**Product**
A piezo nanopositioning XY stage: a flat stage that shifts a sample in two directions by fractions of a micrometre, with an opening through its middle for light.

**Who needs it**
Builders of microscopes and optical inspection instruments. They scan samples in transmitted light, and screw-driven tables are too coarse.

**Performance**
- Travel 100 x 100 µm under closed-loop control
- Steps of 1 nm or finer
- Unwanted rotation below 20 µrad over the full travel of an axis
- Payload 2 kg, stage mounted level
- Push of 50 N on each axis
- Speed 5 mm/s

**Size**
- At most 110 x 110 mm and 32 mm high, connector included
- At most 600 g without external cables
- Light path 50 x 50 mm clear; corners may be rounded to R5

**Must fit**
- Instrument base: four M4 screws on a 90 mm square
- Sample holder: four M2.5 screws on a 63 mm square, and two 2 mm pins 80 mm apart on a diagonal
- Cable: 15-way Micro-D to MIL-DTL-83513, plugged in from above
- Separate controller: -20 to 120 V for each axis, limited to 0.2 A. Its sensor electronics will be set up to suit the stage.

**Use**
- Laboratory air, 22 ± 2 °C, scanning for hours
- No grease and no wear particles near the optics
- A failed drive can be changed without disturbing the platform's guidance

**Business**
- 50 a year
- Premium product: performance comes before cost, but hand work must stay repeatable
- Made by a small precision-machining workshop. It has no wire-erosion machine, and assembly is by hand on the bench.

**Design reasoning**

**1. What the brief asks of each axis**

A 1 nm step rules out sliding or rolling contact, whose friction makes motion jump. The ban on grease and wear particles says the same. So the guides and hinges must bend instead of sliding.

The load cases are:
- 20 N downward from the payload.
- 50 N of push on each axis.
- A blocked platform at full voltage. At an estimated 1.5 N/µm and 120 µm of open-loop stroke, that is 1.5 x 120 = 180 N.

**2. One platform, pushed from two sides**

A nested stage, with one axis riding in a ring on the other, is the usual alternative. It could be squeezed into 110 mm. But one drive would then carry the other, and the inner sensor would measure against a moving ring.

I let both drives push a single platform and measure it directly against the frame. The frame is 100 mm square. The platform's centre sits 2.5 mm right and forward of the frame's centre. That gives rails 16.8 mm wide at the left and rear for the drives, and 11.8 mm at the right and front for the sensors. Struts and sensors lie on the same lines at mid-height.

**3. Levers, because a direct stack is too long**

A 36 mm stack gives 38 µm. Direct drive with 120 µm of stroke needs 36 x 120 / 38 = 114 mm of ceramic, more than the whole stage may measure.

Each axis therefore has two levers that push a common block. Each stack acts 5.9 mm from its hinge and the output 23.9 mm, a ratio of 4.05. The ideal stroke is 38 x 4.05 = 154 µm. Hinges, springs and guides take up part of it, leaving about 120 µm. The two levers lie a half turn apart, so the block moves straight.

Seat, stack, springs and screw take 55 mm in line. Two such strings end to end need 111 mm, so they lie one above the other, 8.8 mm apart, and point opposite ways.

**4. Keeping the ceramic in compression and unbent**

Six disc springs press each stack with 260 N, or 260 / 25 = 10.4 MPa.

The lever also swings the stack's tip sideways, by 11.55 / 5.9 = 1.96 times the stroke. Over a whole 38 µm stroke that is 74 µm. With a rigid foot, the bending stress would be 3 x 36,000 x 2.5 x 0.074 / 37² = 15 MPa, more than the preload. So each stack stands on a seat with a 0.5 mm notch hinge and ends in a dome, and it tilts instead of bending.

The springs need the same freedom. They end in a cap that rocks on the preload screw's R10 tip, 2.2 mm short of the lever's hinge along the drive.

**5. Flexures without wire erosion**

Cutting tall, thin hinges from the solid would avoid joints, but it takes wire erosion, which the workshop lacks. Hard 301 strip, 0.3 mm thick, is clamped between stiffer pieces instead.

- **Lever hinges:** 1.5 mm long and 16 mm high. At the stops they turn 0.16 / 23.9 = 6.7 mrad, which gives 200,000 x 0.3 x 0.0067 / (2 x 1.5) = 134 MPa. A blocked platform adds about 360 MPa, mostly from the 90 N across each hinge.
- **Guide leaves:** four, each folded round a corner of the platform, with free legs about 12 mm long. They hold height, pitch and roll. A 2 kg payload puts 5 N on each, or 5 x 12.5 / 11.25 = 6 MPa at the clamp.
- **Yaw guide:** the leaves hold rotation about the vertical only weakly. A milled double parallelogram under the right side lets the platform shift but not turn.
- **Struts:** each joins a block to the platform through two 0.7 mm necks, stiff lengthwise and soft sideways, so the other axis can move.

**6. Force on each axis**

X and Y have the same drive. The figures take 120 µm of stroke, which X may miss by 10 µm.

| | Needed | Available |
|---|---|---|
| Push at mid-stroke | 50 N | 180 x (1 - 60/120) = 90 N |
| Push at the far end of the closed-loop range | 50 N | 180 x (1 - 110/120) = 15 N |
| Strut neck, platform blocked and other axis 0.06 mm off centre | 180 / 0.385 + 200,000 x 0.7 x 0.06 / (9.9 x 2 x 1.6) = 733 MPa | hardened 420, yield above 1000 MPa |
| Current at 5 mm/s | 6.2 µF x 5830 V/s = 36 mA | 200 mA |

More ratio would add stroke, but would cost stiffness and force.

**7. Sensing and stops**

Strain gauges on the stacks would miss the bending of levers and struts. Two-plate capacitive sensors see the platform itself. A 12 mm electrode at a 0.25 mm gap gives 8.85 x 113 / 0.25 / 1000 = 4 pF. A shim ground to between 0.4 and 0.6 mm sets the gap.

Four stop pins end the travel at ±0.16 mm. That is outside the stroke, and leaves 0.09 mm between the sensor plates.

**8. Materials**

Frame, platform, yaw guide and sensor plates are 7075-T6. Yokes and levers are 430 stainless, which grows less than half as much with heat as the frame, and so stays closer to the ceramic. Seats, struts, thrust pins, spring caps and preload screws are hardened 420.

**9. Wiring**

The socket stands on the front rail with a small board under it. Drive wires run left and rear in one channel in the underside, sensor leads to the right in another. Each target's lead crosses the slit in a free bend. A 1 MΩ resistor for each axis, not in the model yet, is to bring an unplugged stage down to 24 V in 10 s.

The frame's top also has a shallow recess with four M2 holes, and twelve small blind holes.

**Making, at 50 a year**

- Milled from solid: frame, platform, yaw guide, yokes, lever pieces, stack seats, probe guards. No moulds or dies pay at this volume. The frame's tall inside corners are R1.7 or more, so a slim cutter reaches down.
- Laser-cut strip and sheet: leaves (then bent), hinge strips (dowel holes reamed), shims, clamp bars, covers, tabs.
- Turned: struts, pins, spring caps, preload screws, electrodes, targets.
- Bought: stacks, disc springs, alumina washers, dowels, screws, connectors.

**Assembly and service**

1. Hang the leaves loosely in the frame and lower the platform between them.
2. Hold it with gauge pins in the four stop holes. Tighten the sixteen leaf screws, add the yaw guide, then fit the stop pins.
3. Build each drive on the bench. At 50 V, set the levers straight with the zero screws and the springs' height with the preload screws.
4. Slide each drive in, fix its two end screws, and lock its strut at 50 V from below.
5. Bond the targets through the probes' bores, then fit probes and shims.
6. Fit socket and leads, test, close the covers and calibrate.

To change a drive, take the stage off its base and open the front cover. Undo two end screws, the strut's set screw and one plug, and free the wires from their epoxy spots. The leaves stay clamped.

**Check against the brief**

- Travel 100 x 100 µm: to be tested. Y should make about 120 µm open loop, X perhaps only 110 µm.
- Steps of 1 nm: to be tested.
- Rotation below 20 µrad: to be tested. X is estimated at about 10 µrad of yaw.
- Payload 2 kg: met for strength. The leaves see 6 MPa from it, and at most 3 x 200,000 x 0.3 x 0.16 / 12² = 200 MPa from bending at the stops; hard 301 yields above 900 MPa. It lowers the resonance to about √(1.5 x 10⁶ / 2.13) / 2π = 134 Hz, so loaded scans must be gentler.
- Push 50 N: missed over the last part of the travel. It holds up to 120 x (1 - 50/180) = 87 µm of open-loop stroke, and about 10 µm less in X. Before release, both drives need longer and thicker stacks, since 50 N at the far end of a centred range, with 4.4 µm of drift at 2 K, takes 100 + 2 x (50 / 1.5 + 4.4) = 175 µm of stroke at the same 1.5 N/µm. The drives already reach almost to the base screws, so a layout that holds such stacks within 110 mm and 600 g has still to be found. The model still has the 36 mm stacks.
- Speed 5 mm/s: the current suffices; to be tested with the payload.
- Size: met, 100 x 100 x 29 mm.
- Mass: met, estimated at 520 g.
- Light path: met, 52 x 52 mm with R5 corners.
- Base, holder and connector: met. The connector stands 4 mm above the platform's top, so a holder must not reach over it or the cable's plug. The buyer has still to be asked whether theirs does.
- 22 ± 2 °C: to be tested. The open-loop zero drifts by an estimated 2.2 µm/K, so 2 K takes 4.4 µm of X's spare 5 µm at each end. The longer stacks must widen that margin too.
- No grease: met. No wear particles: to be tested. Guides and hinges bend, but inside the drives the domes rock and the disc springs rub slightly, both dry.
- Drive change: met.
- Scanning for hours: not shown. Fatigue of the hinges at their clamped edges, and drift from the stacks' own heat, must be worked out before release.
- Repeatable hand work: to be tested. Gauge pins and dowels fix the positions, but the screws' tightening torques have still to be set.
- Cost: not costed. Clamped flexures need many small pieces and careful bench work, the price of doing without wire erosion.

design.py (build123d, millimetres) builds the pieces and their assembly, and ends with product, the parts list, where each made piece names the folder of its shop programs. Its other words: bodies: what moves as one, the first standing still; joins: how the copies of a body hold; joints: a tree, each at 0 in the pose drawn; loops: pins that close a linkage; cables: drawn only; order: each copy with the way it comes from, and how far; show: about six seconds of the product at work; along: threaded on before the wire is fixed; flexes: a piece that bends as the hinge; carries: the load of its use; yearly: how many are made in a year; spec: the ratings, loads, sizes and flows of such a product; drives: what moves each axis; tools: tool points with their payload. Part 1 of 2:

FILE: design.py
"""Two-axis piezo flexure stage with a clear aperture: 100 x 100 um, parallel kinematics, capacitive sensors."""

import math

from build123d import *


# Threads: diameter, pitch, tap drill, clearance hole
M1_6 = (1.6, 0.35, 1.25, 1.8)
M2 = (2, 0.4, 1.6, 2.4)
M2_5 = (2.5, 0.45, 2.05, 2.9)
M3 = (3, 0.5, 2.5, 3.4)
M4 = (4, 0.7, 3.3, 4.5)
M6_FINE = (6, 0.75, 5.25, 6.6)
UNC_2_56 = (2.18, 0.454, 1.75, 2.35)
SINK_M2 = 4.5  # ISO 10642 head
SINK_M2_5 = 4.9  # ISO 7046 head
SINK_M1_6 = 3.1  # ISO 2009 head
MOUTH = 0.3  # lead-in at tapped and reamed holes

# Axes
TRAVEL = 0.05  # each way, closed loop; open loop each axis makes about 120 um, and is 1.5 N/um stiff
STOP_GAP = 0.16  # clear of the open-loop stroke, and short of the sensor gap

# Frame
SIDE = 100
FRAME_H = 24.5
MID = FRAME_H / 2  # height of the drives' force
CORNER_CHAMFER = 3
EDGE = 0.4
BOLT_SQUARE = 90  # four M4 socket screws, ISO 4762
BOLT_D, BOLT_BORE_D, BOLT_BORE_DEPTH = 4.5, 7.5, 4.2
OFFSET = 2.5  # the platform lies this far to the right and to the front
CENTRE = (OFFSET, -OFFSET)
DRIVE_FACE, SENSOR_FACE = SIDE / 2 + OFFSET, SIDE / 2 - OFFSET  # from the platform's centre
RELIEF_W, RELIEF_DEPTH = 53, 0.3
RECESS, RECESS_R, RECESS_Z = 84, 5, 23.9
WELL, WELL_R, WELL_Z = 77, 1.7, 23.5
BAY_L, BAY_W = 6, 7  # round each lid hole
LID_HOLES = [(-38.5, 10.5), (38.5, 10.5), (-10.5, 38.5), (-10.5, -38.5)]
LID_HOLE_DEPTH = 5.5
START_HOLES = [(-37.5, 34.5), (-37.5, -33.5), (-33.5, 38), (34.5, 38), (-37, -40), (37.5, -40), (40.5, -37), (40.5, 23.5), (-36, -2.5), (37.5, -2.5), (4, -36), (3, 37.5)]
START_D, START_MOUTH, START_Z = 1.2, 2, 21.8
NOTCH_Y, NOTCH_L, NOTCH_W, NOTCH_DEPTH = 30.5, 13.5, 1.7, 2.5  # in the top edge of the right face
POCKET_FLOOR, POCKET_R = 38.2, 1.7  # all four side pockets, from the platform's centre
CHANNEL_AT, CHANNEL_W, CHANNEL_DEPTH = 40.5, 3, 2.5  # wire channels in the underside
DRIVE_CHANNEL_R, SENSOR_CHANNEL_R = 5, 8
RISER_W, RISER_H = 4, 5  # slots from the channels up into the pockets, wide enough for the plugs
DRIVE_RISERS = [(-29.5, -CHANNEL_AT, 0, 12), (-CHANNEL_AT, -6, 90, 12), (-6, CHANNEL_AT, 0, 12)]  # x, y, angle, length
SENSOR_RISERS = [(28.5, -CHANNEL_AT, 0, 9), (CHANNEL_AT, -31.8, 90, 6)]

# Platform
PLATFORM, PLATFORM_R = 70, 0.5
PLATFORM_Z0, PLATFORM_Z1 = 0.5, 25
LIP_Z = 22
LIP_EDGE = 0.3
PLATFORM_LEAD = 0.8  # chamfer that leads it in between the leaves
APERTURE, APERTURE_R, APERTURE_EDGE = 52, 5, 0.5  # 50 x 50 clear
LOAD_SQUARE, LOAD_DEPTH = 63, 7.5  # four M2.5
DOWEL_SPAN, DOWEL_D, DOWEL_DEPTH = 80, 2, 5  # two ISO 2338 pins on a diagonal
WINDOW_AT, WINDOW_L, WINDOW_R = 19.5, 7.5, 0.8
WINDOW_IN, WINDOW_OUT = 34.3, 36.5  # each window spans the slit, from the platform's edge into the frame's
PORT_D = 3  # hole in the aperture's right wall; its fellow in the rear wall is a leaf's M2 hole run through

LEAF_T, LEAF_TOP, LEAF_R = 0.3, 11, 1.2  # its top edge, above mid-height
LEAF_AT = 35.4  # inner face
LEAF_ROOM, CORNER_R, CORNER_L = 0.5, 1.7, 6
OPENING = LEAF_AT + LEAF_T
WALL_R = 2.6  # inside corners of the tall walls
BAR_W, BAR_H, BAR_R, CLAMP_T, NUT_T = 7, 15, 1.5, 1.5, 2.5  # the bars cover the whole of a leaf's end
BAR_SCREW = 4.8  # above and below mid-height
BAR_ROOM, BAR_NOTCH_L = 0.4, 11.2
LEAF_HOLE_D, LEAF_HOLE_DEPTH, LEAF_SINK = 2.8, 5.5, 0.1  # the leaves settle on their screws while gauge pins hold the platform

# Yaw guide: a double parallelogram under the right side. Two links join its tie to the platform and two, at 45 degrees, to the frame
GUIDE_Z, GUIDE_RELIEF, GUIDE_ROOM = 3.4, 0.3, 0.4  # its pads' seat; the rest hangs free below that
RIM_T = 1.2  # what is left of the platform's underside, round the aperture
TIE_X, TIE_Y, TIE_W, TIE_CHAMFER = 30.2, 29.2, 5, 2.2
LINK_W, LINK_SLOT, ROOT_W, NECK_T, NECK_L, NECK_R = 2.4, 1.6, 3, 0.5, 3.2, 0.8
PLATFORM_LINKS = [(y, 180, TIE_W / 2, 15) for y in (TIE_Y, -TIE_Y)]  # y on the tie, angle, start, length
FRAME_LINKS = [(TIE_Y, 45, (TIE_W - TIE_CHAMFER) / math.sqrt(2), 12), (-TIE_Y, 45, 4, 12)]
PAD_W, PAD_BORE_D, PAD_BORE_DEPTH, PAD_HOLE_DEPTH = 5.8, 4.4, 1.7, 5
PLATFORM_PAD_X, PLATFORM_PAD_Y = (4.8, 9.8), 30.6  # their screws
FRAME_PAD_X, FRAME_PAD_Y = 42.2, [(33, 41), (-25.1, -14.5)]  # their recesses stay inboard of the right cover's seat

# Drive insert. x runs along its face, y up from mid-height, and depths count inward from the face
INSERT_L, INSERT_H, INSERT_R, INSERT_GAP = 80, 16.8, 2.7, 0.3
PLATE_T, SKIN_T = 3.8, 1.5
BLOCK_W, SLIT = 9.6, 0.4
END_SCREW, END_HOLE_D, END_HOLE_DEPTH = 33.6, 6.2, 5.2
BLOCK_SCREW, HEAD_BORE_D, HEAD_SEAT = 5.1, 5.2, 2.6
DIMPLE_X, DIMPLE_Y, DIMPLE_D = 38.3, 5, 1.2
TAB_L, TAB_W, TAB_R, TAB_T, TAB_SCREW, TAB_GAP, TAB_FLOAT = 23, 5, 1.5, 1, 9, 0.15, 0.2
STRIP_L, STRIP_H, STRIP_T, HINGE_L = 77, 16, 0.3, 1.5
STRIP_BACK = PLATE_T + STRIP_T
HINGE_DEPTH = PLATE_T + STRIP_T / 2
ANCHOR, REBATE, SKIN_ROOM = 30.2, 0.3, 0.3
LEVER_IN, LEVER_OUT = BLOCK_W / 2 + HINGE_L, ANCHOR - HINGE_L
PIVOT, OUTPUT = ANCHOR - HINGE_L / 2, LEVER_IN - HINGE_L / 2
LEVER_ARM, HEEL_ARM = PIVOT - OUTPUT, 5.9  # 4.05 : 1
INNER_SCREWS, OUTER_SCREWS, LEVER_HOLE_DEPTH = [(9.5, -5), (9.5, 5), (15.7, 4.4)], [(25.5, -5), (25.5, 5)], 3.4
LEVER_SCREWS = INNER_SCREWS + OUTER_SCREWS
ANCHOR_SCREW = (34.8, -4.4)  # holds the anchor clamp to the yoke while the drive is out of the frame
LEVER_DOWELS, BLOCK_DOWELS, ANCHOR_DOWEL = [(14, -2), (19.5, -5)], [(3.1, -1.5), (-3.1, 1.5)], (35, 4.4)  # ISO 2338 2 x 4
DOWEL_L, DOWEL_START, DOWEL_HOLE_DEPTH = 4, 1.8, 2.5
TIGHT_D, SLIP_D = DOWEL_D, DOWEL_D + 0.02  # the m6 dowels are driven into holes reamed to size in front of the strip, and slide in it and behind it
BACK_T, BACK_RELIEF = 2.5, 1  # the heel's plate, and its relief under the springs
HEEL_IN, HEEL_L, HEEL_W = 18.7, 3, 7
HEEL_OUT = HEEL_IN + HEEL_L
CARRIER_T, CARRIER_FLOOR = 2.5, 0.8
# Stacks and preload, in line: zero screw, seat, stack, thrust pin, heel, disc springs, spring seat, preload screw
STACK, STACK_L, FOOT_T, TIP_T, TIP_D, TIP_R = 5, 36, 0.6, 1, 4.4, 25
TERMINAL_W, TERMINAL_T = 1.5, 0.15
TIER = 4.4  # the stacks lie this far above and below mid-height
STACK_DEPTH = HINGE_DEPTH + HEEL_ARM
HEEL_END = STACK_DEPTH + HEEL_W / 2
PIN_D, PIN_PLAY, PIN_L, COLLAR_D, COLLAR_T = 3, 0.1, 7.3, 6, 0.8  # the shank carries heel and free springs
CUP_D, CUP_DEPTH, CUP_EDGE = 4.5, 0.5, 0.15  # in the seat and in the thrust pin, for the stack's end pieces
SEAT_W, SEAT_L, ZERO_SCREW_L = 5.9, 5.5, 6
SEAT_BASE, SEAT_NOTCH, SEAT_WEB, SEAT_HEAD_W = 2, 1.6, 0.5, 5.6  # a notch hinge between its base and its head, which clears the ledge
DISC_D, DISC_BORE, DISC_T, DISC_FITTED, DISCS = 8, 3.2, 0.5, 0.59, 6  # 0.7 high when free; 260 N as fitted, 10 MPa in the stack, 0.54 from solid
SPRING_SEAT_D, SPRING_SEAT_L, SPRING_SEAT_DEPTH = 5, 2, 1.2  # it goes in through the preload screw's hole, which centres it
PRELOAD_L, PRELOAD_TIP_R, PRELOAD_LEAD, PRELOAD_KEY, PRELOAD_KEY_DEPTH, PRELOAD_HOLE_DEPTH = 3.5, 10, 0.8, 3, 1.7, 2.1
STACK_END = HEEL_IN - COLLAR_T - TIP_T
STACK_START = STACK_END - STACK_L - FOOT_T
SEAT_START = STACK_START + CUP_DEPTH - SEAT_L
SPRING_END = HEEL_OUT + DISCS * DISC_FITTED
# Yoke: a tray of the levers' steel that carries the stacks and closes their preload, so that each drive is built and set on the bench
YOKE_END, YOKE_H, YOKE_R, YOKE_ROOM = 31, 17, 1.5, 0.3
YOKE_FRONT, YOKE_BACK, WALL_IN, WALL_FRONT, EAR_BACK = 6.9, 14.1, 27.2, 5.9, 8.8
TROUGH_W, TROUGH_FLOOR, SPRING_BAY, HATCH_L = 6, 13, 16.5, 15
LEDGE = STACK_DEPTH + SEAT_W / 2  # the seats' bases lie on it
KEY_WAYS = [(TIER, 6.2, 6.6), (-TIER, 5.2, 6.9)]  # through each ear to the preload and zero screws: y, width, floor
WIRE_NOTCH, WIRE_NOTCH_FLOOR = (2, 7), 12.2
CAVITY_DEPTH = DRIVE_FACE - POCKET_FLOOR
# Strut and stop pins
STRUT_D, STRUT_NECK_D, STRUT_FILLET, SLIP = 3, 0.7, 0.5, 0.03
STRUT_HEAD_L, STRUT_NECK_L, STRUT_WAIST_L, STRUT_END_L = 3.9, 2.6, 7.3, 3.7
STRUT_L = STRUT_HEAD_L + 2 * STRUT_NECK_L + STRUT_WAIST_L + STRUT_END_L
STRUT_START = STRIP_BACK + CARRIER_FLOOR
STRUT_TAP_DEPTH, STRUT_PASS_D, STRUT_PASS_DEPTH, STRUT_HOLE_DEPTH = 3.1, 4, 2.4, 8
STRUT_SCREW_D, STRUT_SCREW_SEAT = 3.3, 3
LOCK_AT = DRIVE_FACE - (STRUT_START + STRUT_L - STRUT_END_L / 2)  # the set screw, from the platform's centre
LOCK_L, LOCK_BORE_DEPTH, LOCK_DEPTH = 4, 1.6, 9.3
DRIVE_STOP, SENSOR_STOP = (-5.2, 0), (-11.5, 0)  # one pin in each side, so two opposite ones end each axis's travel
STOP_D, STOP_PLAY, STOP_HEAD_D, STOP_HEAD_T, STOP_NOSE_L, STOP_HOLE_DEPTH = 3, 0.02, 4, 0.8, 3.2, 4

# Covers and wiring pockets, in the same coordinates on the front and right faces
COVER_L, COVER_H, COVER_R, COVER_T, COVER_GAP = 80.6, 17.2, 3.3, 1.5, 0.2
COVER_SCREWS, COVER_HOLE_DEPTH = (74, 11), 6.5
WIRING_END, WIRING_TOP, WIRING_R = 33.5, 8.2, 2.7
LOW_FROM, LOW_TOP = 5.2, 6.7  # the front pocket is lower under the jack posts' threads
RIGHT_END, BOSS_FROM, BOSS_TO, BOSS_TOP, BOSS_GAP_W = 26, -27.5, -12.5, -2.8, 5.6  # the right one leaves metal for the yaw guide's screws
WIRING_DEPTH = SENSOR_FACE - POCKET_FLOOR
# Capacitive sensors, on the drives' lines
SENSOR_GAP = 0.25  # 4 pF
GAP_SHIM_T, GAP_SHIM_STOCK = 0.5, 0.6  # ground to suit, 0.4 to 0.6, until the probe reads 4 pF at mid-travel
FLANGE_D, FLANGE_T, LOBE_R, SENSOR_SCREW, SENSOR_TURN = 16, 2, 2.8, 9, -35  # turned, so that the board covers neither screw
NOSE_D, NOSE_ROOM = 14, 0.2
NOSE_L = POCKET_FLOOR + GAP_SHIM_T - PLATFORM / 2 - SENSOR_GAP
ELECTRODE_D, ELECTRODE_T, GUARD_GAP, STEM_D, STEM_L, STEM_HOLE_D = 12, 1.2, 0.2, 3, 4.4, 5
ALUMINA_D, ALUMINA_BORE, ALUMINA_T, ALUMINA_SEAT = 10, 5.3, 1, 0.3  # one washer insulates each plate, and lies that deep in a seat
PILOT_L, GLUE = 0.5, 0.05
TARGET_D, TARGET_T, TARGET_POCKET_D = 13.2, 1.5, 15
LEAD_R, LEAD_ANGLE, LEAD_HOLE_D, LEAD_SLOT_W, LEAD_GROOVE_W = 10.5, 210, 2.4, 1.5, 3.4  # the target's lead slips in sideways, with its plug on
GROMMET_D, GROMMET_BORE = 2.38, 1.6
LUG_X, LUG_Y, LUG_T, LUG_D, LUG_L, WASHER_T = 29.5, 3.2, 0.5, 4.5, 7, 0.3

# Micro-D socket, 15 ways, MIL-DTL-83513
SOCKET_AT = (18.3, -45)
SOCKET_Z = 21.8  # underside of its flange
SOCKET_FLANGE, SOCKET_SHELL, SOCKET_BODY = (23.7, 7.6, 2.4), (14, 6.35, 4.8), (14, 6.85, 3.2)
SHELL_T, SHELL_EDGE, LINER_T, LINER_DROP, CONTACT_DROP = 0.6, 0.4, 0.3, 0.6, 1.2  # the contacts stand free, below the rim
POST_SPAN, POST_AF, POST_H, POST_THREAD = 18.16, 3.2, 4.8, 5.2
CONTACT_PITCH, CONTACT_ROWS, TAIL_D, TAIL_L = 1.27, 1.1, 0.4, 2.2
SOCKET_POCKET, SOCKET_SLOT = (25.6, 8), (14.6, 7.4)
BOARD_LEFT, BOARD_RIGHT, BOARD_H, BOARD_T, BOARD_R, BOARD_GAP = -5.3, 7, 14, 0.8, 0.5, 0.2
BOARD_TOP = SOCKET_Z - SOCKET_BODY[2] - BOARD_GAP
WIRE_HOLE_D, WIRE_D, COAX_D = 0.6, 0.6, 0.8
WIRE_X = CONTACT_PITCH / 2  # places on the board count from its top edge, under the socket's middle
WIRE_HOLES = {"x plus": (WIRE_X, -5), "x return": (WIRE_X, -7.9), "y return": (WIRE_X, -9.6), "y plus": (WIRE_X, -12.5), "earth": (6, -1.4)}
# Sensor leads end in U.FL plugs, drive wires in keyed two-way plugs of 1.25 pitch
PROBE_JACKS, TARGET_JACKS, Y_JACKS, X_JACKS = -3.1, 4.8, -5.4, -10.9
JACKS = {  # place, and the way in which its lead leaves
    "x probe": ((PROBE_JACKS, X_JACKS), -45), "x target": ((TARGET_JACKS, X_JACKS), 0),
    "y probe": ((PROBE_JACKS, Y_JACKS), 180), "y target": ((TARGET_JACKS, Y_JACKS), 150)}
JACK_W, JACK_BASE, JACK_D, JACK_H, PLUG_H, PLUG_TAIL, PLUG_TAIL_W, PLUG_GRIP = 2.6, 0.35, 2, 1.25, 2.1, 3.2, 1.2, 0.02
COAX_OUT = PLUG_H - PLUG_TAIL_W / 2
HOUSING, DRIVE_PLUG, DRIVE_PLUG_IN, PLUG_KEY, POLE_PITCH = (4.3, 3.2, 7), (3.3, 2, 5.5), 4, (1, 0.6), 1.25
HOUSING_X, HOUSING_Y = (-26.1, -30.9), -2  # on the front pocket's floor, mouths down

MIN_Z = (Align.CENTER, Align.CENTER, Align.MIN)
MAX_Z = (Align.CENTER, Align.CENTER, Align.MAX)


def side(out, distance):
    """The upright plane that faces `out` at that distance from the platform's centre, its origin at mid-height."""
    return Plane(origin=(OFFSET + out[0] * distance, -OFFSET + out[1] * distance, MID), x_dir=(-out[1], out[0], 0), z_dir=(*out, 0))


def polar(r, degrees):
    return r * math.cos(math.radians(degrees)), r * math.sin(math.radians(degrees))


LEFT, REAR, FRONT, RIGHT = (-1, 0), (0, 1), (0, -1), (1, 0)
DRIVES = [side(LEFT, DRIVE_FACE), side(REAR, DRIVE_FACE)]
SENSORS = [side(RIGHT, SENSOR_FACE), side(FRONT, SENSOR_FACE)]
BAR_SCREWS = [(x, y) for x in (-WINDOW_AT, WINDOW_AT) for y in (-BAR_SCREW, BAR_SCREW)]
SENSOR_SCREWS = [polar(k * SENSOR_SCREW, SENSOR_TURN) for k in (-1, 1)]
LEAD = polar(LEAD_R, LEAD_ANGLE)
PLATFORM_PADS = [(x, k * PLATFORM_PAD_Y) for k in (1, -1) for x in PLATFORM_PAD_X]
FRAME_PADS = [(FRAME_PAD_X, y) for pair in FRAME_PAD_Y for y in pair]
DOWELS = [(k * DOWEL_SPAN / math.sqrt(8),) * 2 for k in (-1, 1)]
LOCKS = [(-LOCK_AT, 0), (0, LOCK_AT)]
POSTS = [(SOCKET_AT[0] + k * POST_SPAN / 2, SOCKET_AT[1]) for k in (-1, 1)]


def level(z):
    """The level plane at height z, its origin on the platform's centre."""
    return Plane(origin=(*CENTRE, z))


def from_below(z):
    """The same plane seen from below; y is mirrored."""
    return Plane(origin=(*CENTRE, z), x_dir=(1, 0, 0), z_dir=(0, 0, -1))


def mirrored(places):
    return [(x, -y) for x, y in places]


def run_out(depth):
    """How far beside a step of that depth the centre of a wall's corner radius lies."""
    return math.sqrt(WALL_R**2 - (WALL_R - depth) ** 2)


def drill_shape(d, depth, mouth=0, point=True):
    """The room that a drill leaves below z = 0, with a 90 degree mouth of that diameter."""
    rim = [(mouth / 2, 0), (d / 2, (d - mouth) / 2)] if mouth else [(d / 2, 0)]
    with BuildPart() as hole:
        with BuildSketch(Plane.XZ):
            Polygon((0, 0), *rim, (d / 2, -depth), (0, -depth - point * d / 2 * math.tan(math.radians(31))), align=None)
        revolve(axis=Axis.Z)
    return hole.part


def drill(plane, places, *sizes, **how):
    """Drills the piece that is being built, into the plane at those places."""
    add([plane * Pos(*place) * drill_shape(*sizes, **how) for place in places], mode=Mode.SUBTRACT)


def sink(plane, sketch, depth):
    """Cuts the sketch that deep into the piece that is being built."""
    extrude(plane * sketch, amount=depth, dir=-plane.z_dir, mode=Mode.SUBTRACT)


def lead_in(plane, length, width, radius):
    """Chamfers the mouth of a pocket of those sizes."""
    extrude(plane * rounded(length + 2 * MOUTH, width + 2 * MOUTH, radius + MOUTH), amount=-MOUTH, taper=45, mode=Mode.SUBTRACT)


def tapped(thread):
    return thread[0] + 2 * MOUTH


def rounded(length, width, radius, at=(0, 0)):
    with BuildSketch() as s:
        with Locations(at):
            RectangleRounded(length, width, radius)
    return s.sketch


def box_outline(x0, x1, y0, y1, radius):
    return rounded(x1 - x0, y1 - y0, radius, ((x0 + x1) / 2, (y0 + y1) / 2))


def slot(start, end, width):
    """Between the centres of its round ends."""
    with BuildSketch() as s:
        SlotCenterPoint(((start[0] + end[0]) / 2, (start[1] + end[1]) / 2), end, width)
    return s.sketch


def inside_corners(face):
    """The vertices at which a face's outline turns inward."""
    ring = [Vector(*polar(0.02, degrees)) for degrees in range(1, 360, 10)]
    return [v for v in face.vertices() if sum(face.is_inside(Vector(*v) + step) for step in ring) > len(ring) / 2 + 1]


# Frame

def frame_outline():
    with BuildSketch() as s:
        Rectangle(SIDE, SIDE)
        chamfer(s.vertices(), CORNER_CHAMFER)
    return s.sketch


def opening_outline():
    """The opening for the platform, widened along the leaves; they are clamped to its left and right walls."""
    far = OPENING + LEAF_ROOM
    x0 = WINDOW_AT - BAR_W / 2 - WALL_R
    y0 = WINDOW_AT + BAR_W / 2 + run_out(LEAF_ROOM) - WALL_R
    with BuildSketch() as s:
        RectangleRounded(2 * OPENING, 2 * OPENING, WALL_R)
        with GridLocations(far + x0, far + y0, 2, 2):
            RectangleRounded(far - x0, far - y0, WALL_R)
    return s.sketch


def corner_outlines():
    """Room for the leaves' folds."""
    across = 2 * (OPENING + LEAF_ROOM) - CORNER_L
    with BuildSketch() as s:
        with GridLocations(across, across, 2, 2):
            RectangleRounded(CORNER_L, CORNER_L, CORNER_R)
    return s.sketch


def bar_windows():
    """Through the front and rear pockets: the clamp bars go in here, and move with the platform."""
    with BuildSketch() as s:
        with GridLocations(2 * WINDOW_AT, 0, 2, 1):
            RectangleRounded(BAR_W + 2 * BAR_ROOM, BAR_H + 2 * BAR_ROOM, POCKET_R)
    return s.sketch


def window_outlines():
    across, width = WINDOW_IN + WINDOW_OUT, WINDOW_OUT - WINDOW_IN
    with BuildSketch() as s:
        with GridLocations(2 * WINDOW_AT, across, 2, 2):
            RectangleRounded(WINDOW_L, width, WINDOW_R)
        with GridLocations(across, 2 * WINDOW_AT, 2, 2):
            RectangleRounded(width, WINDOW_L, WINDOW_R)
    return s.sketch


def well_outline():
    with BuildSketch() as s:
        RectangleRounded(WELL, WELL, WELL_R)
        for x, y in LID_HOLES:
            with Locations((x, y)):
                RectangleRounded(BAY_L, BAY_W, WELL_R, rotation=90 * (abs(y) > abs(x)))
    return s.sketch


def channel_path(risers, radius):
    """The middle line of a wire channel, from its first riser round the corners to its last."""
    corners = [(a[0], b[1]) if a[2] else (b[0], a[1]) for a, b in zip(risers, risers[1:])]
    with BuildLine() as path:
        FilletPolyline(risers[0][:2], *corners, risers[-1][:2], radius=radius)
    return path.wire()


def riser_outlines():
    with BuildSketch() as s:
        for x, y, angle, length in DRIVE_RISERS + SENSOR_RISERS:
            with Locations((x, y)):
                SlotOverall(length, RISER_W, rotation=angle)
    return s.sketch


def on_link(link, distance):
    """The place that far along one of the yaw guide's links from the tie's middle line; x runs along the link."""
    y, angle = link[:2]
    return Pos(TIE_X, y) * Rot(0, 0, angle) * Pos(distance, 0)


def guide_recesses():
    """Room in the frame's underside for the yaw guide's outer pads and links."""
    width = PAD_W + 2 * GUIDE_ROOM
    with BuildSketch() as s:
        for link, ends in zip(FRAME_LINKS, FRAME_PAD_Y):
            add(slot(*[(FRAME_PAD_X, y) for y in ends], width))
            add(on_link(link, 0) * slot((0, 0), (link[2] + link[3], 0), width))
    return s.sketch


def right_pocket():
    """The leads pass over a boss, and drop behind it; a gap in the boss lets a leaf's screw in."""
    top, low, gap = WIRING_TOP, -BAR_SCREW, BOSS_GAP_W / 2
    with BuildSketch() as s:
        add(box_outline(-WIRING_END, RIGHT_END, BOSS_TOP, top, WIRING_R))
        add(box_outline(BOSS_TO, RIGHT_END, -top, top, WIRING_R))
        add(box_outline(-WIRING_END, BOSS_FROM, -top, top, WIRING_R))
        add(box_outline(-WINDOW_AT - gap, gap - WINDOW_AT, low - gap, top, WIRING_R))
    return s.sketch


def front_pocket():
    with BuildSketch() as s:
        add(box_outline(-WIRING_END, WIRING_END, -WIRING_TOP, LOW_TOP, WIRING_R))
        add(box_outline(-WIRING_END, LOW_FROM, -WIRING_TOP, WIRING_TOP, WIRING_R))
    return s.sketch


CHANNELS = [(DRIVE_RISERS, DRIVE_CHANNEL_R), (SENSOR_RISERS, SENSOR_CHANNEL_R)]
CAVITY = (2 * (YOKE_END + YOKE_ROOM), INSERT_H + 2 * INSERT_GAP, POCKET_R)
INSERT_SEAT = (INSERT_L + 2 * INSERT_GAP, INSERT_H + 2 * INSERT_GAP, INSERT_R + INSERT_GAP)
STRIP_SEAT = (STRIP_L + INSERT_GAP, *INSERT_SEAT[1:])
COVER_SEAT = (COVER_L + 2 * COVER_GAP, COVER_H + 2 * COVER_GAP, COVER_R + COVER_GAP)
COVER_HOLES = [(i * COVER_SCREWS[0] / 2, j * COVER_SCREWS[1] / 2) for i in (-1, 1) for j in (-1, 1)]
BOLTS = [(i * BOLT_SQUARE / 2, j * BOLT_SQUARE / 2) for i in (-1, 1) for j in (-1, 1)]
END_SCREWS = [(-END_SCREW, 0), (END_SCREW, 0)]
WELL_STARTS = [at for at in START_HOLES if max(map(abs, at)) < WELL / 2]
RECESS_STARTS = [at for at in START_HOLES if at not in WELL_STARTS]
WELL_MOUTH = START_MOUTH + 2 * (RECESS_Z - WELL_Z)  # the same chamfer, a step lower
NOTCH = (4 * NOTCH_W, NOTCH_L, NOTCH_W, (SIDE / 2 + NOTCH_W, NOTCH_Y))
FLOOR_T = POCKET_FLOOR - OPENING


def make_frame():
    top = Plane.XY.offset(FRAME_H)
    with BuildPart() as frame:
        extrude(frame_outline(), amount=FRAME_H)
        chamfer(frame.edges().group_by(Axis.Z)[-1] + frame.edges().group_by(Axis.Z)[0], EDGE)
        drill(top, BOLTS, BOLT_BORE_D, BOLT_BORE_DEPTH, BOLT_BORE_D + 2 * MOUTH, point=False)
        drill(top, BOLTS, BOLT_D, FRAME_H)
        # Top: the recess, its second step, and the socket's seat
        sink(level(FRAME_H), rounded(RECESS, RECESS, RECESS_R), FRAME_H - RECESS_Z)
        sink(level(FRAME_H), well_outline(), FRAME_H - WELL_Z)
        drill(level(WELL_Z), LID_HOLES, M2[0], LID_HOLE_DEPTH, tapped(M2) + MOUTH)
        drill(level(RECESS_Z), RECESS_STARTS, START_D, RECESS_Z - START_Z, START_MOUTH)
        drill(level(RECESS_Z), WELL_STARTS, START_D, RECESS_Z - START_Z, WELL_MOUTH)
        sink(level(FRAME_H), window_outlines(), FRAME_H - LIP_Z)
        sink(top, rounded(*NOTCH), NOTCH_DEPTH)
        sink(top, rounded(*SOCKET_POCKET, POCKET_R, SOCKET_AT), FRAME_H - SOCKET_Z)
        sink(top, rounded(*SOCKET_SLOT, POCKET_R, SOCKET_AT), FRAME_H - SOCKET_Z + SOCKET_BODY[2])
        drill(Plane.XY.offset(SOCKET_Z), POSTS, UNC_2_56[0], POST_THREAD)
        # Opening and underside
        sink(level(FRAME_H), opening_outline(), FRAME_H)
        sink(level(FRAME_H), corner_outlines(), FRAME_H)
        with Locations(level(0)):
            Box(RELIEF_W, 2 * SIDE, RELIEF_DEPTH, align=MIN_Z, mode=Mode.SUBTRACT)
        for channel in CHANNELS:
            sink(level(CHANNEL_DEPTH), Face(channel_path(*channel).offset_2d(CHANNEL_W / 2)), CHANNEL_DEPTH)
        sink(level(RISER_H), riser_outlines(), RISER_H)
        sink(level(GUIDE_Z), guide_recesses(), GUIDE_Z)
        drill(from_below(GUIDE_Z), mirrored(FRAME_PADS), M2[0], PAD_HOLE_DEPTH, tapped(M2))
        # Drive pockets
        for face in DRIVES:
            floor = face.offset(-CAVITY_DEPTH)
            sink(face, rounded(*INSERT_SEAT), SKIN_T + SKIN_ROOM)
            sink(face, rounded(*STRIP_SEAT), EAR_BACK)
            sink(face, rounded(*CAVITY), CAVITY_DEPTH)
            lead_in(face, *INSERT_SEAT)
            drill(face.offset(-EAR_BACK), END_SCREWS, M2_5[0], END_HOLE_DEPTH, tapped(M2_5))
            drill(floor, [(0, 0)], STRUT_PASS_D, FLOOR_T)
            drill(floor, [DRIVE_STOP], STOP_D, FLOOR_T, STOP_D + 2 * MOUTH)
        # Wiring pockets
        for face, pocket in zip(SENSORS, (right_pocket(), front_pocket())):
            floor = face.offset(-WIRING_DEPTH)
            sink(face, rounded(*COVER_SEAT), COVER_T)
            sink(face, pocket, WIRING_DEPTH)
            lead_in(face, *COVER_SEAT)
            drill(face.offset(-COVER_T), COVER_HOLES, M2_5[0], COVER_HOLE_DEPTH, tapped(M2_5))
            drill(floor, [(0, 0)], NOSE_D + NOSE_ROOM, FLOOR_T, NOSE_D + NOSE_ROOM + 2 * MOUTH, point=False)
            drill(floor, SENSOR_SCREWS, M2[0], FLOOR_T, tapped(M2))
            drill(floor, [SENSOR_STOP], STOP_D, FLOOR_T, STOP_D + 2 * MOUTH)
            drill(floor, [LEAD], LEAD_HOLE_D, FLOOR_T, LEAD_HOLE_D + 2 * MOUTH)
            sink(floor, slot((0, 0), LEAD, LEAD_SLOT_W), FLOOR_T)
        sink(DRIVES[1], bar_windows(), CAVITY_DEPTH + FLOOR_T)
        sink(SENSORS[1], bar_windows(), WIRING_DEPTH + FLOOR_T)
        drill(side(FRONT, POCKET_FLOOR), [(LUG_X, LUG_Y)], M2[0], FLOOR_T, tapped(M2))
        for out in (LEFT, RIGHT):
            drill(side(out, POCKET_FLOOR), BAR_SCREWS, M2[3], FLOOR_T, SINK_M2 + 2 * LEAF_SINK)
    return frame.part


# Platform and its guide

def lip_outline():
    with BuildSketch() as s:
        RectangleRounded(PLATFORM, PLATFORM, PLATFORM_R)
    return s.sketch


def wall_outline():
    """The platform below its lip: pads for the leaves on the front and rear, room for the nut bars on the left and right."""
    blend = run_out(LEAF_AT - PLATFORM / 2)
    with BuildSketch() as s:
        add(lip_outline())
        with GridLocations(2 * WINDOW_AT, 0, 2, 1):
            Rectangle(BAR_W + 2 * blend, 2 * LEAF_AT)
            with GridLocations(BAR_W + 2 * blend, PLATFORM + 2 * WALL_R, 2, 2):
                Circle(WALL_R, mode=Mode.SUBTRACT)
        with GridLocations(2 * (LEAF_AT - NUT_T - BAR_ROOM) + BAR_NOTCH_L, 2 * WINDOW_AT, 2, 2):
            RectangleRounded(BAR_NOTCH_L, BAR_NOTCH_L, WALL_R, mode=Mode.SUBTRACT)
    return s.sketch


def target_pocket():
    """With a groove in which the target's lead bends."""
    with BuildSketch() as s:
        Circle(TARGET_POCKET_D / 2)
        add(slot((0, 0), LEAD, LEAD_GROOVE_W))
    return s.sketch


LOAD_HOLES = [(i * LOAD_SQUARE / 2, j * LOAD_SQUARE / 2) for i in (-1, 1) for j in (-1, 1)]
REAR_PORT, RIGHT_PORT = (-WINDOW_AT, BAR_SCREW), (WINDOW_AT, -BAR_SCREW)
WALL_T = (PLATFORM - APERTURE) / 2
RIM = (APERTURE + 2 * RIM_T, APERTURE + 2 * RIM_T, APERTURE_R + RIM_T)
TARGET_DEPTH = TARGET_T + ALUMINA_T


def make_platform():
    top, under = level(PLATFORM_Z1), from_below(GUIDE_Z)
    with BuildPart() as platform:
        extrude(level(LIP_Z) * lip_outline(), amount=PLATFORM_Z1 - LIP_Z)
        chamfer(platform.edges().group_by(Axis.Z)[-1], LIP_EDGE)
        sink(top, window_outlines(), PLATFORM_Z1 - LIP_Z)
        extrude(level(GUIDE_Z) * wall_outline(), amount=LIP_Z - GUIDE_Z)
        extrude(level(GUIDE_Z) * rounded(*[2 * (LEAF_AT - PLATFORM_LEAD)] * 2, PLATFORM_R), amount=PLATFORM_Z1, taper=-45, mode=Mode.INTERSECT)
        extrude(level(PLATFORM_Z0) * rounded(*RIM), amount=GUIDE_Z - PLATFORM_Z0)
        sink(top, rounded(APERTURE, APERTURE, APERTURE_R), PLATFORM_Z1)
        for end in (0, -1):
            chamfer(platform.faces().sort_by(Axis.Z)[end].inner_wires()[0].edges(), APERTURE_EDGE)
        drill(top, LOAD_HOLES, M2_5[0], LOAD_DEPTH, tapped(M2_5) + MOUTH)
        drill(top, DOWELS, DOWEL_D, DOWEL_DEPTH, DOWEL_D + 2 * MOUTH)
        for out in (LEFT, REAR):
            wall = side(out, PLATFORM / 2)
            drill(wall, [(0, 0)], STRUT_D, STRUT_HOLE_DEPTH, point=False)
            drill(wall, [(0, 0)], STRUT_PASS_D, STRUT_PASS_DEPTH)
            drill(wall, [DRIVE_STOP], STOP_D, STOP_HOLE_DEPTH, STOP_D + 2 * MOUTH, point=False)
        drill(under, mirrored(LOCKS), M3[3], LOCK_BORE_DEPTH)
        drill(under, mirrored(LOCKS), M3[0], LOCK_DEPTH)
        drill(under, mirrored(PLATFORM_PADS), M2[0], PAD_HOLE_DEPTH, tapped(M2))
        for out in (FRONT, RIGHT):
            wall = side(out, PLATFORM / 2)
            sink(wall, target_pocket(), TARGET_DEPTH - ALUMINA_SEAT)
            drill(wall, [(0, 0)], ALUMINA_D + 2 * GLUE, TARGET_DEPTH, point=False)
            drill(wall, [SENSOR_STOP], STOP_D, STOP_HOLE_DEPTH, STOP_D + 2 * MOUTH, point=False)
        for out in (FRONT, REAR):
            drill(side(out, LEAF_AT), BAR_SCREWS, M2[0], LEAF_HOLE_DEPTH, tapped(M2))
        drill(side(REAR, LEAF_AT), [REAR_PORT], M2[0], WALL_T + 1)
        drill(side(RIGHT, PLATFORM / 2), [RIGHT_PORT], PORT_D, WALL_T + 1)
    return platform.part


def make_guide_leaf():
    """Folded round the corner at +x, +y of the platform's centre; its ends are as high as the bars."""
    end, clamped = WINDOW_AT - BAR_W / 2, WINDOW_AT + BAR_W / 2
    with BuildPart() as leaf:
        with BuildSketch(Plane.XY.offset(-BAR_H / 2)):
            with Locations((end, end)):
                Rectangle(OPENING - end, OPENING - end, align=Align.MIN)
                Rectangle(LEAF_AT - end, LEAF_AT - end, align=Align.MIN, mode=Mode.SUBTRACT)
            fillet(vertices().filter_by(lambda v: min(v.X, v.Y) > OPENING - 0.01), LEAF_R + LEAF_T)
            fillet(vertices().filter_by(lambda v: abs(v.X - LEAF_AT) + abs(v.Y - LEAF_AT) < 0.01), LEAF_R)
        extrude(amount=BAR_H / 2 + LEAF_TOP)
        with Locations((0, 0, BAR_H / 2)):
            Box(2 * clamped, SIDE, LEAF_TOP, align=MIN_Z, mode=Mode.SUBTRACT)
            Box(SIDE, 2 * clamped, LEAF_TOP, align=MIN_Z, mode=Mode.SUBTRACT)
        for plane in (Plane.YZ.offset(OPENING), Plane(origin=(0, OPENING, 0), x_dir=(1, 0, 0), z_dir=(0, 1, 0))):
            drill(plane, [(WINDOW_AT, -BAR_SCREW), (WINDOW_AT, BAR_SCREW)], LEAF_HOLE_D, 2 * LEAF_T)
    return leaf.part


LINKS = PLATFORM_LINKS + FRAME_LINKS
GUIDE_T = GUIDE_Z - PLATFORM_Z0
LINK_ROOT = TIE_X - PLATFORM_LINKS[0][2] - PLATFORM_LINKS[0][3]


def link_rooms():
    """Each link with the slots beside it."""
    with BuildSketch() as s:
        for link in LINKS:
            with Locations(on_link(link, link[2] + link[3] / 2)):
                RectangleRounded(link[3], LINK_W + 2 * LINK_SLOT, NECK_R)
    return s.sketch


def guide_outline():
    with BuildSketch() as s:
        with Locations((TIE_X, 0)):
            Rectangle(TIE_W, 2 * TIE_Y + TIE_W)
        chamfer(s.vertices().group_by(Axis.X)[-1], TIE_CHAMFER)
        for y in (PLATFORM_PAD_Y, -PLATFORM_PAD_Y):
            add(band(PLATFORM_PAD_X[0] - PAD_W / 2, LINK_ROOT, PAD_W, y))
        for link, ends in zip(FRAME_LINKS, FRAME_PAD_Y):
            add(slot(*[(FRAME_PAD_X, y) for y in ends], PAD_W))
            add(on_link(link, 0) * band(0, link[2] + link[3] + ROOT_W, ROOT_W))
        add(link_rooms(), mode=Mode.SUBTRACT)
        for link in LINKS:
            with Locations(on_link(link, link[2] + link[3] / 2)):
                Rectangle(link[3], NECK_T)
                Rectangle(link[3] - 2 * NECK_L, LINK_W)
        fillet(inside_corners(s.face()), NECK_R)
    return s.sketch


def guide_relief():
    """All of the yaw guide that moves."""
    with BuildSketch() as s:
        add(band(LINK_ROOT, PLATFORM / 2, PLATFORM))
        add(link_rooms())
    return s.sketch


def make_yaw_guide():
    """Lets the platform shift but not turn. z = 0 is the face of its pads; it is drawn about the platform's centre."""
    with BuildPart() as guide:
        extrude(guide_outline(), amount=-GUIDE_T)
        sink(Plane.XY, guide_relief(), GUIDE_RELIEF)
        drill(back(GUIDE_T), mirrored(PLATFORM_PADS + FRAME_PADS), PAD_BORE_D, PAD_BORE_DEPTH, point=False)
        drill(back(GUIDE_T), mirrored(PLATFORM_PADS + FRAME_PADS), M2[3], GUIDE_T)
    return guide.part


BAR_HOLES = [(0, -BAR_SCREW), (0, BAR_SCREW)]


def bar(thickness, hole, mouth):
    with BuildPart() as piece:
        extrude(rounded(BAR_W, BAR_H, BAR_R), amount=thickness)
        drill(Plane.XY.offset(thickness), BAR_HOLES, hole, thickness, mouth)
    return piece.part


def make_clamp_bar():
    return bar(CLAMP_T, M2[3], SINK_M2)


def make_nut_bar():
    return bar(NUT_T, M2[0], tapped(M2))


# Drive insert: each piece is drawn where it lies in the insert, for the lever at +x

FACE = Plane.XY
BLOCK_SCREWS = [(0, -BLOCK_SCREW), (0, BLOCK_SCREW)]
DIMPLES = [(DIMPLE_X, -DIMPLE_Y), (DIMPLE_X, DIMPLE_Y)]
TAB_SEAT = (TAB_L + 2 * TAB_GAP, TAB_W + 2 * TAB_GAP, TAB_R + TAB_GAP)


def back(depth):
    """The plane at that depth in the insert, seen from behind; y is mirrored."""
    return Plane(origin=(0, 0, -depth), x_dir=(1, 0, 0), z_dir=(0, 0, -1))


def end_outline(x0, length, height):
    """What lies beyond x0 of a rounded plate of that length."""
    with BuildSketch() as s:
        RectangleRounded(length, height, INSERT_R)
        split(bisect_by=Plane.YZ.offset(x0))
    return s.sketch


def band(x0, x1, height, y=0):
    with BuildSketch() as s:
        with Locations(((x0 + x1) / 2, y)):
            Rectangle(x1 - x0, height)
    return s.sketch


def lever(carries_tab):
    """Its thin end reaches over the anchor clamp without touching it."""
    with BuildPart() as piece:
        extrude(end_outline(BLOCK_W / 2 + SLIT, INSERT_L, INSERT_H), amount=-PLATE_T)
        sink(back(PLATE_T), band(LEVER_OUT, INSERT_L, SIDE), PLATE_T - SKIN_T)
        sink(back(PLATE_T), band(0, LEVER_IN, SIDE), REBATE)
        drill(back(PLATE_T), mirrored(LEVER_SCREWS), M2[0], LEVER_HOLE_DEPTH, point=False)
        drill(back(PLATE_T), mirrored(LEVER_DOWELS), TIGHT_D, DOWEL_HOLE_DEPTH, DOWEL_D + MOUTH, point=False)
        drill(FACE, END_SCREWS[1:], END_HOLE_D, PLATE_T)
        for place in DIMPLES:
            with Locations(place):
                Cone(0, DIMPLE_D / 2, DIMPLE_D / 2, align=MAX_Z, mode=Mode.SUBTRACT)
        sink(FACE, rounded(*TAB_SEAT), TAB_T if carries_tab else TAB_T + TAB_FLOAT)
        if carries_tab:
            drill(FACE, [(TAB_SCREW, 0)], M1_6[0], PLATE_T)
    return piece.part


def make_lever():
    return lever(False)


def make_tab_lever():
    return lever(True)


HEEL_FOOT = (HEEL_IN, HEEL_OUT, HEEL_W, TIER)
THIN_BACK = STRIP_BACK + BACK_T - BACK_RELIEF


def across(x):
    """The plane across the stacks at x, seen from +x, its origin at their depth; its y is the insert's."""
    return Plane(origin=(x, 0, -STACK_DEPTH), x_dir=(0, 0, -1), z_dir=(1, 0, 0))


def make_lever_heel():
    """Backs the lever behind the strip. The preload clamps its heel between the thrust pin's collar and the springs."""
    with BuildPart() as heel:
        extrude(FACE.offset(-STRIP_BACK) * band(LEVER_IN, LEVER_OUT, STRIP_H), amount=-BACK_T)
        sink(back(STRIP_BACK + BACK_T), band(HEEL_OUT, ANCHOR, SIDE), BACK_RELIEF)
        extrude(FACE.offset(-STRIP_BACK) * band(*HEEL_FOOT), amount=STRIP_BACK - HEEL_END)
        chamfer(heel.edges().group_by(Axis.Z)[0], MOUTH)
        drill(back(STRIP_BACK + BACK_T), mirrored(INNER_SCREWS), M2[3], BACK_T, SINK_M2)
        drill(back(THIN_BACK), mirrored(OUTER_SCREWS), M2[3], BACK_T, SINK_M2)
        drill(FACE.offset(-STRIP_BACK), LEVER_DOWELS, SLIP_D, BACK_T, DOWEL_D + MOUTH)
        drill(across(HEEL_OUT), [(0, TIER)], PIN_D, HEEL_L, PIN_D + MOUTH)
    return heel.part


def both_ends(places):
    """The places, and their fellows in the other half of the insert."""
    return [(k * x, k * y) for k in (1, -1) for x, y in places]


STRIP_HOLES = [(both_ends([*LEVER_SCREWS, ANCHOR_SCREW]), M2[3]), (END_SCREWS + BLOCK_SCREWS, M2_5[3]), ([(0, 0)], M1_6[3])]
STRIP_DOWELS = both_ends([*LEVER_DOWELS, ANCHOR_DOWEL]) + BLOCK_DOWELS

def make_hinge_strip():
    with BuildPart() as strip:
        with BuildSketch(FACE.offset(-STRIP_BACK)):
            RectangleRounded(STRIP_L, STRIP_H, INSERT_R)
            for places, d in [*STRIP_HOLES, (STRIP_DOWELS, SLIP_D)]:
                with Locations(*places):
                    Circle(d / 2, mode=Mode.SUBTRACT)
        extrude(amount=STRIP_T)
    return strip.part


def make_anchor_clamp():
    with BuildPart() as clamp:
        extrude(FACE.offset(-PLATE_T) * end_outline(ANCHOR, STRIP_L, STRIP_H), amount=PLATE_T - SKIN_T - SKIN_ROOM)
        drill(FACE, END_SCREWS[1:], HEAD_BORE_D, HEAD_SEAT, point=False)
        drill(FACE, END_SCREWS[1:], M2_5[3], PLATE_T)
        drill(back(PLATE_T), mirrored([ANCHOR_SCREW]), M2[0], PLATE_T, tapped(M2))
        drill(back(PLATE_T), mirrored([ANCHOR_DOWEL]), TIGHT_D, PLATE_T, DOWEL_D + MOUTH)
    return clamp.part


def make_output_block():
    with BuildPart() as block:
        Box(BLOCK_W, INSERT_H, PLATE_T, align=MAX_Z)
        sink(FACE, rounded(*TAB_SEAT), TAB_T + TAB_FLOAT)
        drill(FACE, BLOCK_SCREWS, HEAD_BORE_D, HEAD_SEAT, point=False)
        drill(FACE, BLOCK_SCREWS, M2_5[3], PLATE_T)
        drill(FACE, [(0, 0)], STRUT_SCREW_D, STRUT_SCREW_SEAT, point=False)
        drill(FACE, [(0, 0)], M1_6[3], PLATE_T)
        drill(back(PLATE_T), mirrored(BLOCK_DOWELS), TIGHT_D, PLATE_T, DOWEL_D + MOUTH)
    return block.part


def make_strut_carrier():
    behind = back(STRIP_BACK + CARRIER_T)
    with BuildPart() as carrier:
        with Locations((0, 0, -STRIP_BACK)):
            Box(BLOCK_W, STRIP_H, CARRIER_T, align=MAX_Z)
        drill(behind, BLOCK_SCREWS, M2_5[0], CARRIER_T, tapped(M2_5))
        drill(behind, [(0, 0)], STRUT_D + 2 * GLUE, CARRIER_T - CARRIER_FLOOR, STRUT_D + 2 * MOUTH, point=False)
        drill(behind, [(0, 0)], M1_6[3], CARRIER_T)
        drill(FACE.offset(-STRIP_BACK), BLOCK_DOWELS, SLIP_D, CARRIER_T, DOWEL_D + MOUTH)
    return carrier.part


def make_tab():
    """Covers the strut's screw; it is fixed to one lever and floats over the block and the other."""
    with BuildPart() as tab:
        extrude(rounded(TAB_L, TAB_W, TAB_R), amount=-TAB_T)
        drill(FACE, [(TAB_SCREW, 0)], M1_6[3], TAB_T, SINK_M1_6)
    return tab.part


def paired(sketch):
    """The sketch, and its fellow in the other half of the insert."""
    with BuildSketch() as s:
        with PolarLocations(0, 2):
            add(sketch)
    return s.sketch


def trough_outlines(start):
    """For the stacks, from x = start to the springs' bay."""
    return paired(box_outline(start, HEEL_OUT, TIER - TROUGH_W / 2, TIER + TROUGH_W / 2, POCKET_R))


def yoke_openings():
    """A hatch in the middle for strut, stop pin and wires, and a bay for each heel with its springs."""
    with BuildSketch() as s:
        RectangleRounded(HATCH_L, 2 * TIER + TROUGH_W, POCKET_R)
        add(paired(box_outline(SPRING_BAY, WALL_IN, 0, YOKE_H, POCKET_R)))
    return s.sketch


def key_ways(y, width):
    return paired(box_outline(YOKE_END, STRIP_L / 2 + 2 * POCKET_R, y - width / 2, y + width / 2, POCKET_R))


LEDGE_END = SEAT_START + SEAT_L - POCKET_R
YOKE_ENDS = [Plane(Rot(0, 0, turn) * across(YOKE_END).location) for turn in (0, 180)]
YOKE_BODY = (2 * YOKE_END, YOKE_H, YOKE_R)
YOKE_EARS = (STRIP_L, YOKE_H, INSERT_R)


def make_yoke():
    """Its ears carry the hinge strip's ends and stand on the frame; its end walls take the zero and preload screws."""
    front = FACE.offset(-STRIP_BACK)
    with BuildPart() as yoke:
        extrude(front * rounded(*YOKE_EARS), amount=STRIP_BACK - EAR_BACK)
        extrude(front * rounded(*YOKE_BODY), amount=STRIP_BACK - YOKE_BACK)
        sink(FACE, band(-ANCHOR, ANCHOR, SIDE), WALL_FRONT)
        sink(FACE, band(-WALL_IN, WALL_IN, SIDE), YOKE_FRONT)
        sink(FACE, trough_outlines(-WALL_IN), LEDGE)
        sink(FACE, trough_outlines(LEDGE_END), TROUGH_FLOOR)
        sink(FACE, yoke_openings(), YOKE_BACK)
        sink(FACE.offset(-WIRE_NOTCH_FLOOR), band(*WIRE_NOTCH, TROUGH_W, -YOKE_H / 2), YOKE_BACK)
        for y, width, floor in KEY_WAYS:
            sink(FACE.offset(-floor), key_ways(y, width), EAR_BACK - floor)
        drill(front, END_SCREWS, M2_5[3], EAR_BACK)
        drill(front, both_ends([ANCHOR_DOWEL]), SLIP_D, EAR_BACK, DOWEL_D + MOUTH)
        drill(back(KEY_WAYS[1][2]), mirrored(both_ends([ANCHOR_SCREW])), M2[3], EAR_BACK, SINK_M2)
        for end in YOKE_ENDS:
            for thread, y in ((M6_FINE, TIER), (M4, -TIER)):
                drill(end.offset(POCKET_R), [(0, y)], thread[0], YOKE_END - WALL_IN + 2 * POCKET_R, point=False)
    return yoke.part


def seat_outline():
    """Seen along its hinge: base, web and head."""
    with BuildSketch() as s:
        Rectangle(SEAT_W, SEAT_BASE, align=(Align.CENTER, Align.MIN))
        Rectangle(SEAT_HEAD_W, SEAT_L, align=(Align.CENTER, Align.MIN))
        with Locations((0, SEAT_BASE + SEAT_NOTCH / 2)):
            with GridLocations(SEAT_WEB + SEAT_W, 0, 2, 1):
                SlotOverall(SEAT_W, SEAT_NOTCH, mode=Mode.SUBTRACT)
    return s.sketch


def make_stack_seat():
    """Its web stands parallel to the lever's hinge. The stack pivots here and on its domed end, so it follows the heel's sideways swing without being bent.
    The base slides in the yoke's trough, so the zero screw can't twist the stack."""
    with BuildPart() as seat:
        extrude(Plane.XZ * seat_outline(), amount=SEAT_W / 2, both=True)
        drill(Plane.XY.offset(SEAT_L), [(0, 0)], CUP_D, CUP_DEPTH, CUP_D + 2 * CUP_EDGE, point=False)
    return seat.part


# Turned pieces: steps of (diameter, length) from z = 0 upward

STRUT_STEPS = [(STRUT_D - SLIP, STRUT_HEAD_L), (STRUT_NECK_D, STRUT_NECK_L), (STRUT_D - SLIP, STRUT_WAIST_L), (STRUT_NECK_D, STRUT_NECK_L), (STRUT_D - SLIP, STRUT_END_L)]
THRUST_PIN_STEPS = [(COLLAR_D, CUP_DEPTH + COLLAR_T), (PIN_D - PIN_PLAY, PIN_L)]
SPRING_SEAT_STEPS = [(SPRING_SEAT_D, SPRING_SEAT_L)]
STOP_PIN_STEPS = [(STOP_HEAD_D, STOP_HEAD_T), (STOP_D - STOP_PLAY, FLOOR_T), (STOP_D - 2 * STOP_GAP, STOP_NOSE_L)]
ELECTRODE_STEPS = [(ELECTRODE_D, ELECTRODE_T), (ALUMINA_BORE - GLUE, PILOT_L), (STEM_D, STEM_L)]
TARGET_STEPS = [(TARGET_D, TARGET_T), (ALUMINA_BORE - GLUE, PILOT_L)]


def turned(steps):
    """A stepped round piece with a lead-in at its far end."""
    with BuildPart() as piece:
        z = 0
        for d, length in steps:
            with Locations((0, 0, z)):
                Cylinder(d / 2, length, align=MIN_Z)
            z += length
        chamfer(piece.edges().filter_by(GeomType.CIRCLE).sort_by(Axis.Z)[-1], MOUTH)
    return piece.part


def make_strut():
    """Stiff lengthwise; its two necks let the other axis move."""
    with BuildPart() as strut:
        add(turned(STRUT_STEPS))
        circles = strut.edges().filter_by(GeomType.CIRCLE)
        fillet(circles.filter_by(lambda e: e.radius < STRUT_NECK_D), STRUT_FILLET)
        chamfer(strut.edges().filter_by(GeomType.CIRCLE).sort_by(Axis.Z)[0], MOUTH)
        drill(back(0), [(0, 0)], M1_6[0], STRUT_TAP_DEPTH)
    return strut.part


def make_thrust_pin():
    """Its cup centres the stack's domed end; its shank passes through the heel, and guides the disc springs."""
    with BuildPart() as pin:
        add(turned(THRUST_PIN_STEPS))
        drill(back(0), [(0, 0)], CUP_D, CUP_DEPTH, CUP_D + 2 * CUP_EDGE, point=False)
    return pin.part


def make_spring_seat():
    """A cap over the thrust pin's end, clear of it. It rocks on the preload screw's tip, nearly abreast of the lever's hinge,
    so the springs swing with the heel and aren't sheared."""
    with BuildPart() as seat:
        add(turned(SPRING_SEAT_STEPS))
        drill(back(0), [(0, 0)], DISC_BORE, SPRING_SEAT_DEPTH, point=False)
    return seat.part


def make_preload_screw():
    """Its domed tip is the spring seat's pivot. Seven eighths of a turn from snug give the preload."""
    with BuildPart() as screw:
        Cylinder(M6_FINE[0] / 2, PRELOAD_L, align=MAX_Z)
        chamfer(screw.edges().filter_by(GeomType.CIRCLE).sort_by(Axis.Z)[-1], PRELOAD_LEAD)
        with Locations((0, 0, -PRELOAD_TIP_R)):
            Sphere(PRELOAD_TIP_R, rotation=(90, 0, 0), mode=Mode.INTERSECT)
        drill(back(PRELOAD_L), [(0, 0)], PRELOAD_KEY, PRELOAD_HOLE_DEPTH, point=False)
        with BuildSketch(back(PRELOAD_L)):
            RegularPolygon(PRELOAD_KEY / 2, 6, major_radius=False)
        extrude(amount=-PRELOAD_KEY_DEPTH, mode=Mode.SUBTRACT)
    return screw.part


def make_stop_pin():
    """Its nose floats in a hole of the platform, and ends the travel across it before the sensor plates touch."""
    return turned(STOP_PIN_STEPS)


def make_probe_electrode():
    return turned(ELECTRODE_STEPS)


def make_target():
    return turned(TARGET_STEPS)


def flange_outline():
    """A round flange, drawn out to a lobe at each screw."""
    flank = math.degrees(math.acos((FLANGE_D / 2 - LOBE_R) / SENSOR_SCREW))
    hub, lobe = Vector(*polar(FLANGE_D / 2, flank)), Vector(*polar(LOBE_R, flank)) + (SENSOR_SCREW, 0)
    with BuildSketch() as s:
        Circle(FLANGE_D / 2)
        with PolarLocations(0, 2, SENSOR_TURN):
            Polygon((hub.X, -hub.Y), (lobe.X, -lobe.Y), (lobe.X, lobe.Y), (hub.X, hub.Y), align=None)
        with Locations(*SENSOR_SCREWS):
            Circle(LOBE_R)
    return s.sketch


def make_probe_guard():
    """z = 0 is the face that looks at the target; it is lapped with the electrode bonded in."""
    seat = ELECTRODE_T + ALUMINA_T
    with BuildPart() as guard:
        Cylinder(NOSE_D / 2, NOSE_L, align=MIN_Z)
        extrude(Plane.XY.offset(NOSE_L) * flange_outline(), amount=FLANGE_T)
        drill(back(0), [(0, 0)], ELECTRODE_D + 2 * GUARD_GAP, seat - ALUMINA_SEAT, point=False)
        drill(back(0), [(0, 0)], ALUMINA_D + 2 * GLUE, seat, point=False)
        drill(back(0), [(0, 0)], STEM_HOLE_D, NOSE_L + FLANGE_T)
        drill(Plane.XY.offset(NOSE_L + FLANGE_T), SENSOR_SCREWS, M2[3], FLANGE_T, SINK_M2, point=False)
    return guard.part


GAP_SHIM_HOLES = [((0, 0), NOSE_D + NOSE_ROOM), *[(at, M2[3]) for at in SENSOR_SCREWS]]


def make_gap_shim():
    """Rides on the probe's nose."""
    with BuildPart() as shim:
        extrude(flange_outline(), amount=GAP_SHIM_T)
        for at, d in GAP_SHIM_HOLES:
            with Locations(at):
                Hole(d / 2)
    return shim.part


def make_cover():
    with BuildPart() as cover:
        extrude(rounded(COVER_L, COVER_H, COVER_R), amount=-COVER_T)
        drill(FACE, COVER_HOLES, M2_5[3], COVER_T, SINK_M2_5)
    return cover.part


def make_board():
    """Its top edge lies between the socket's two rows of tails; its left edge stops short of the Y probe."""
    with BuildPart() as board:
        extrude(box_outline(BOARD_LEFT, BOARD_RIGHT, -BOARD_H, 0, BOARD_R), amount=BOARD_T)
        with Locations(*WIRE_HOLES.values()):
            Hole(WIRE_HOLE_D / 2)
    return board.part


# Bought pieces

def make_piezo_stack():
    """Along z from its round foot, with a terminal strip on two opposite sides."""
    with BuildPart() as stack:
        Cylinder(TIP_D / 2, FOOT_T, align=MIN_Z)
        with Locations((0, 0, FOOT_T + STACK_L / 2)):
            Box(STACK, STACK, STACK_L)
            Box(STACK + 2 * TERMINAL_T, TERMINAL_W, STACK_L - 2)
    return stack.part


def make_piezo_tip():
    with BuildPart() as tip:
        Cylinder(TIP_D / 2, TIP_T, align=MIN_Z)
        with Locations((0, 0, TIP_T - TIP_R)):
            Sphere(TIP_R, rotation=(90, 0, 0), mode=Mode.INTERSECT)
    return tip.part


def make_disc_springs():
    """In series, as fitted."""
    cone = DISC_FITTED - DISC_T
    r0, r1, land = DISC_BORE / 2, DISC_D / 2, 0.3
    with BuildPart() as column:
        with BuildSketch(Plane.XZ):
            for k in range(DISCS):
                z0, z1 = k * DISC_FITTED, (k + 1) * DISC_FITTED
                rim = [(r0, z0), (r0 + land, z0), (r1, z0 + cone), (r1, z1), (r1 - land, z1), (r0, z1 - cone)]
                Polygon(*([(r, z0 + z1 - z) for r, z in rim[::-1]] if k % 2 else rim), align=None)
        revolve(axis=Axis.Z)
    return column.part
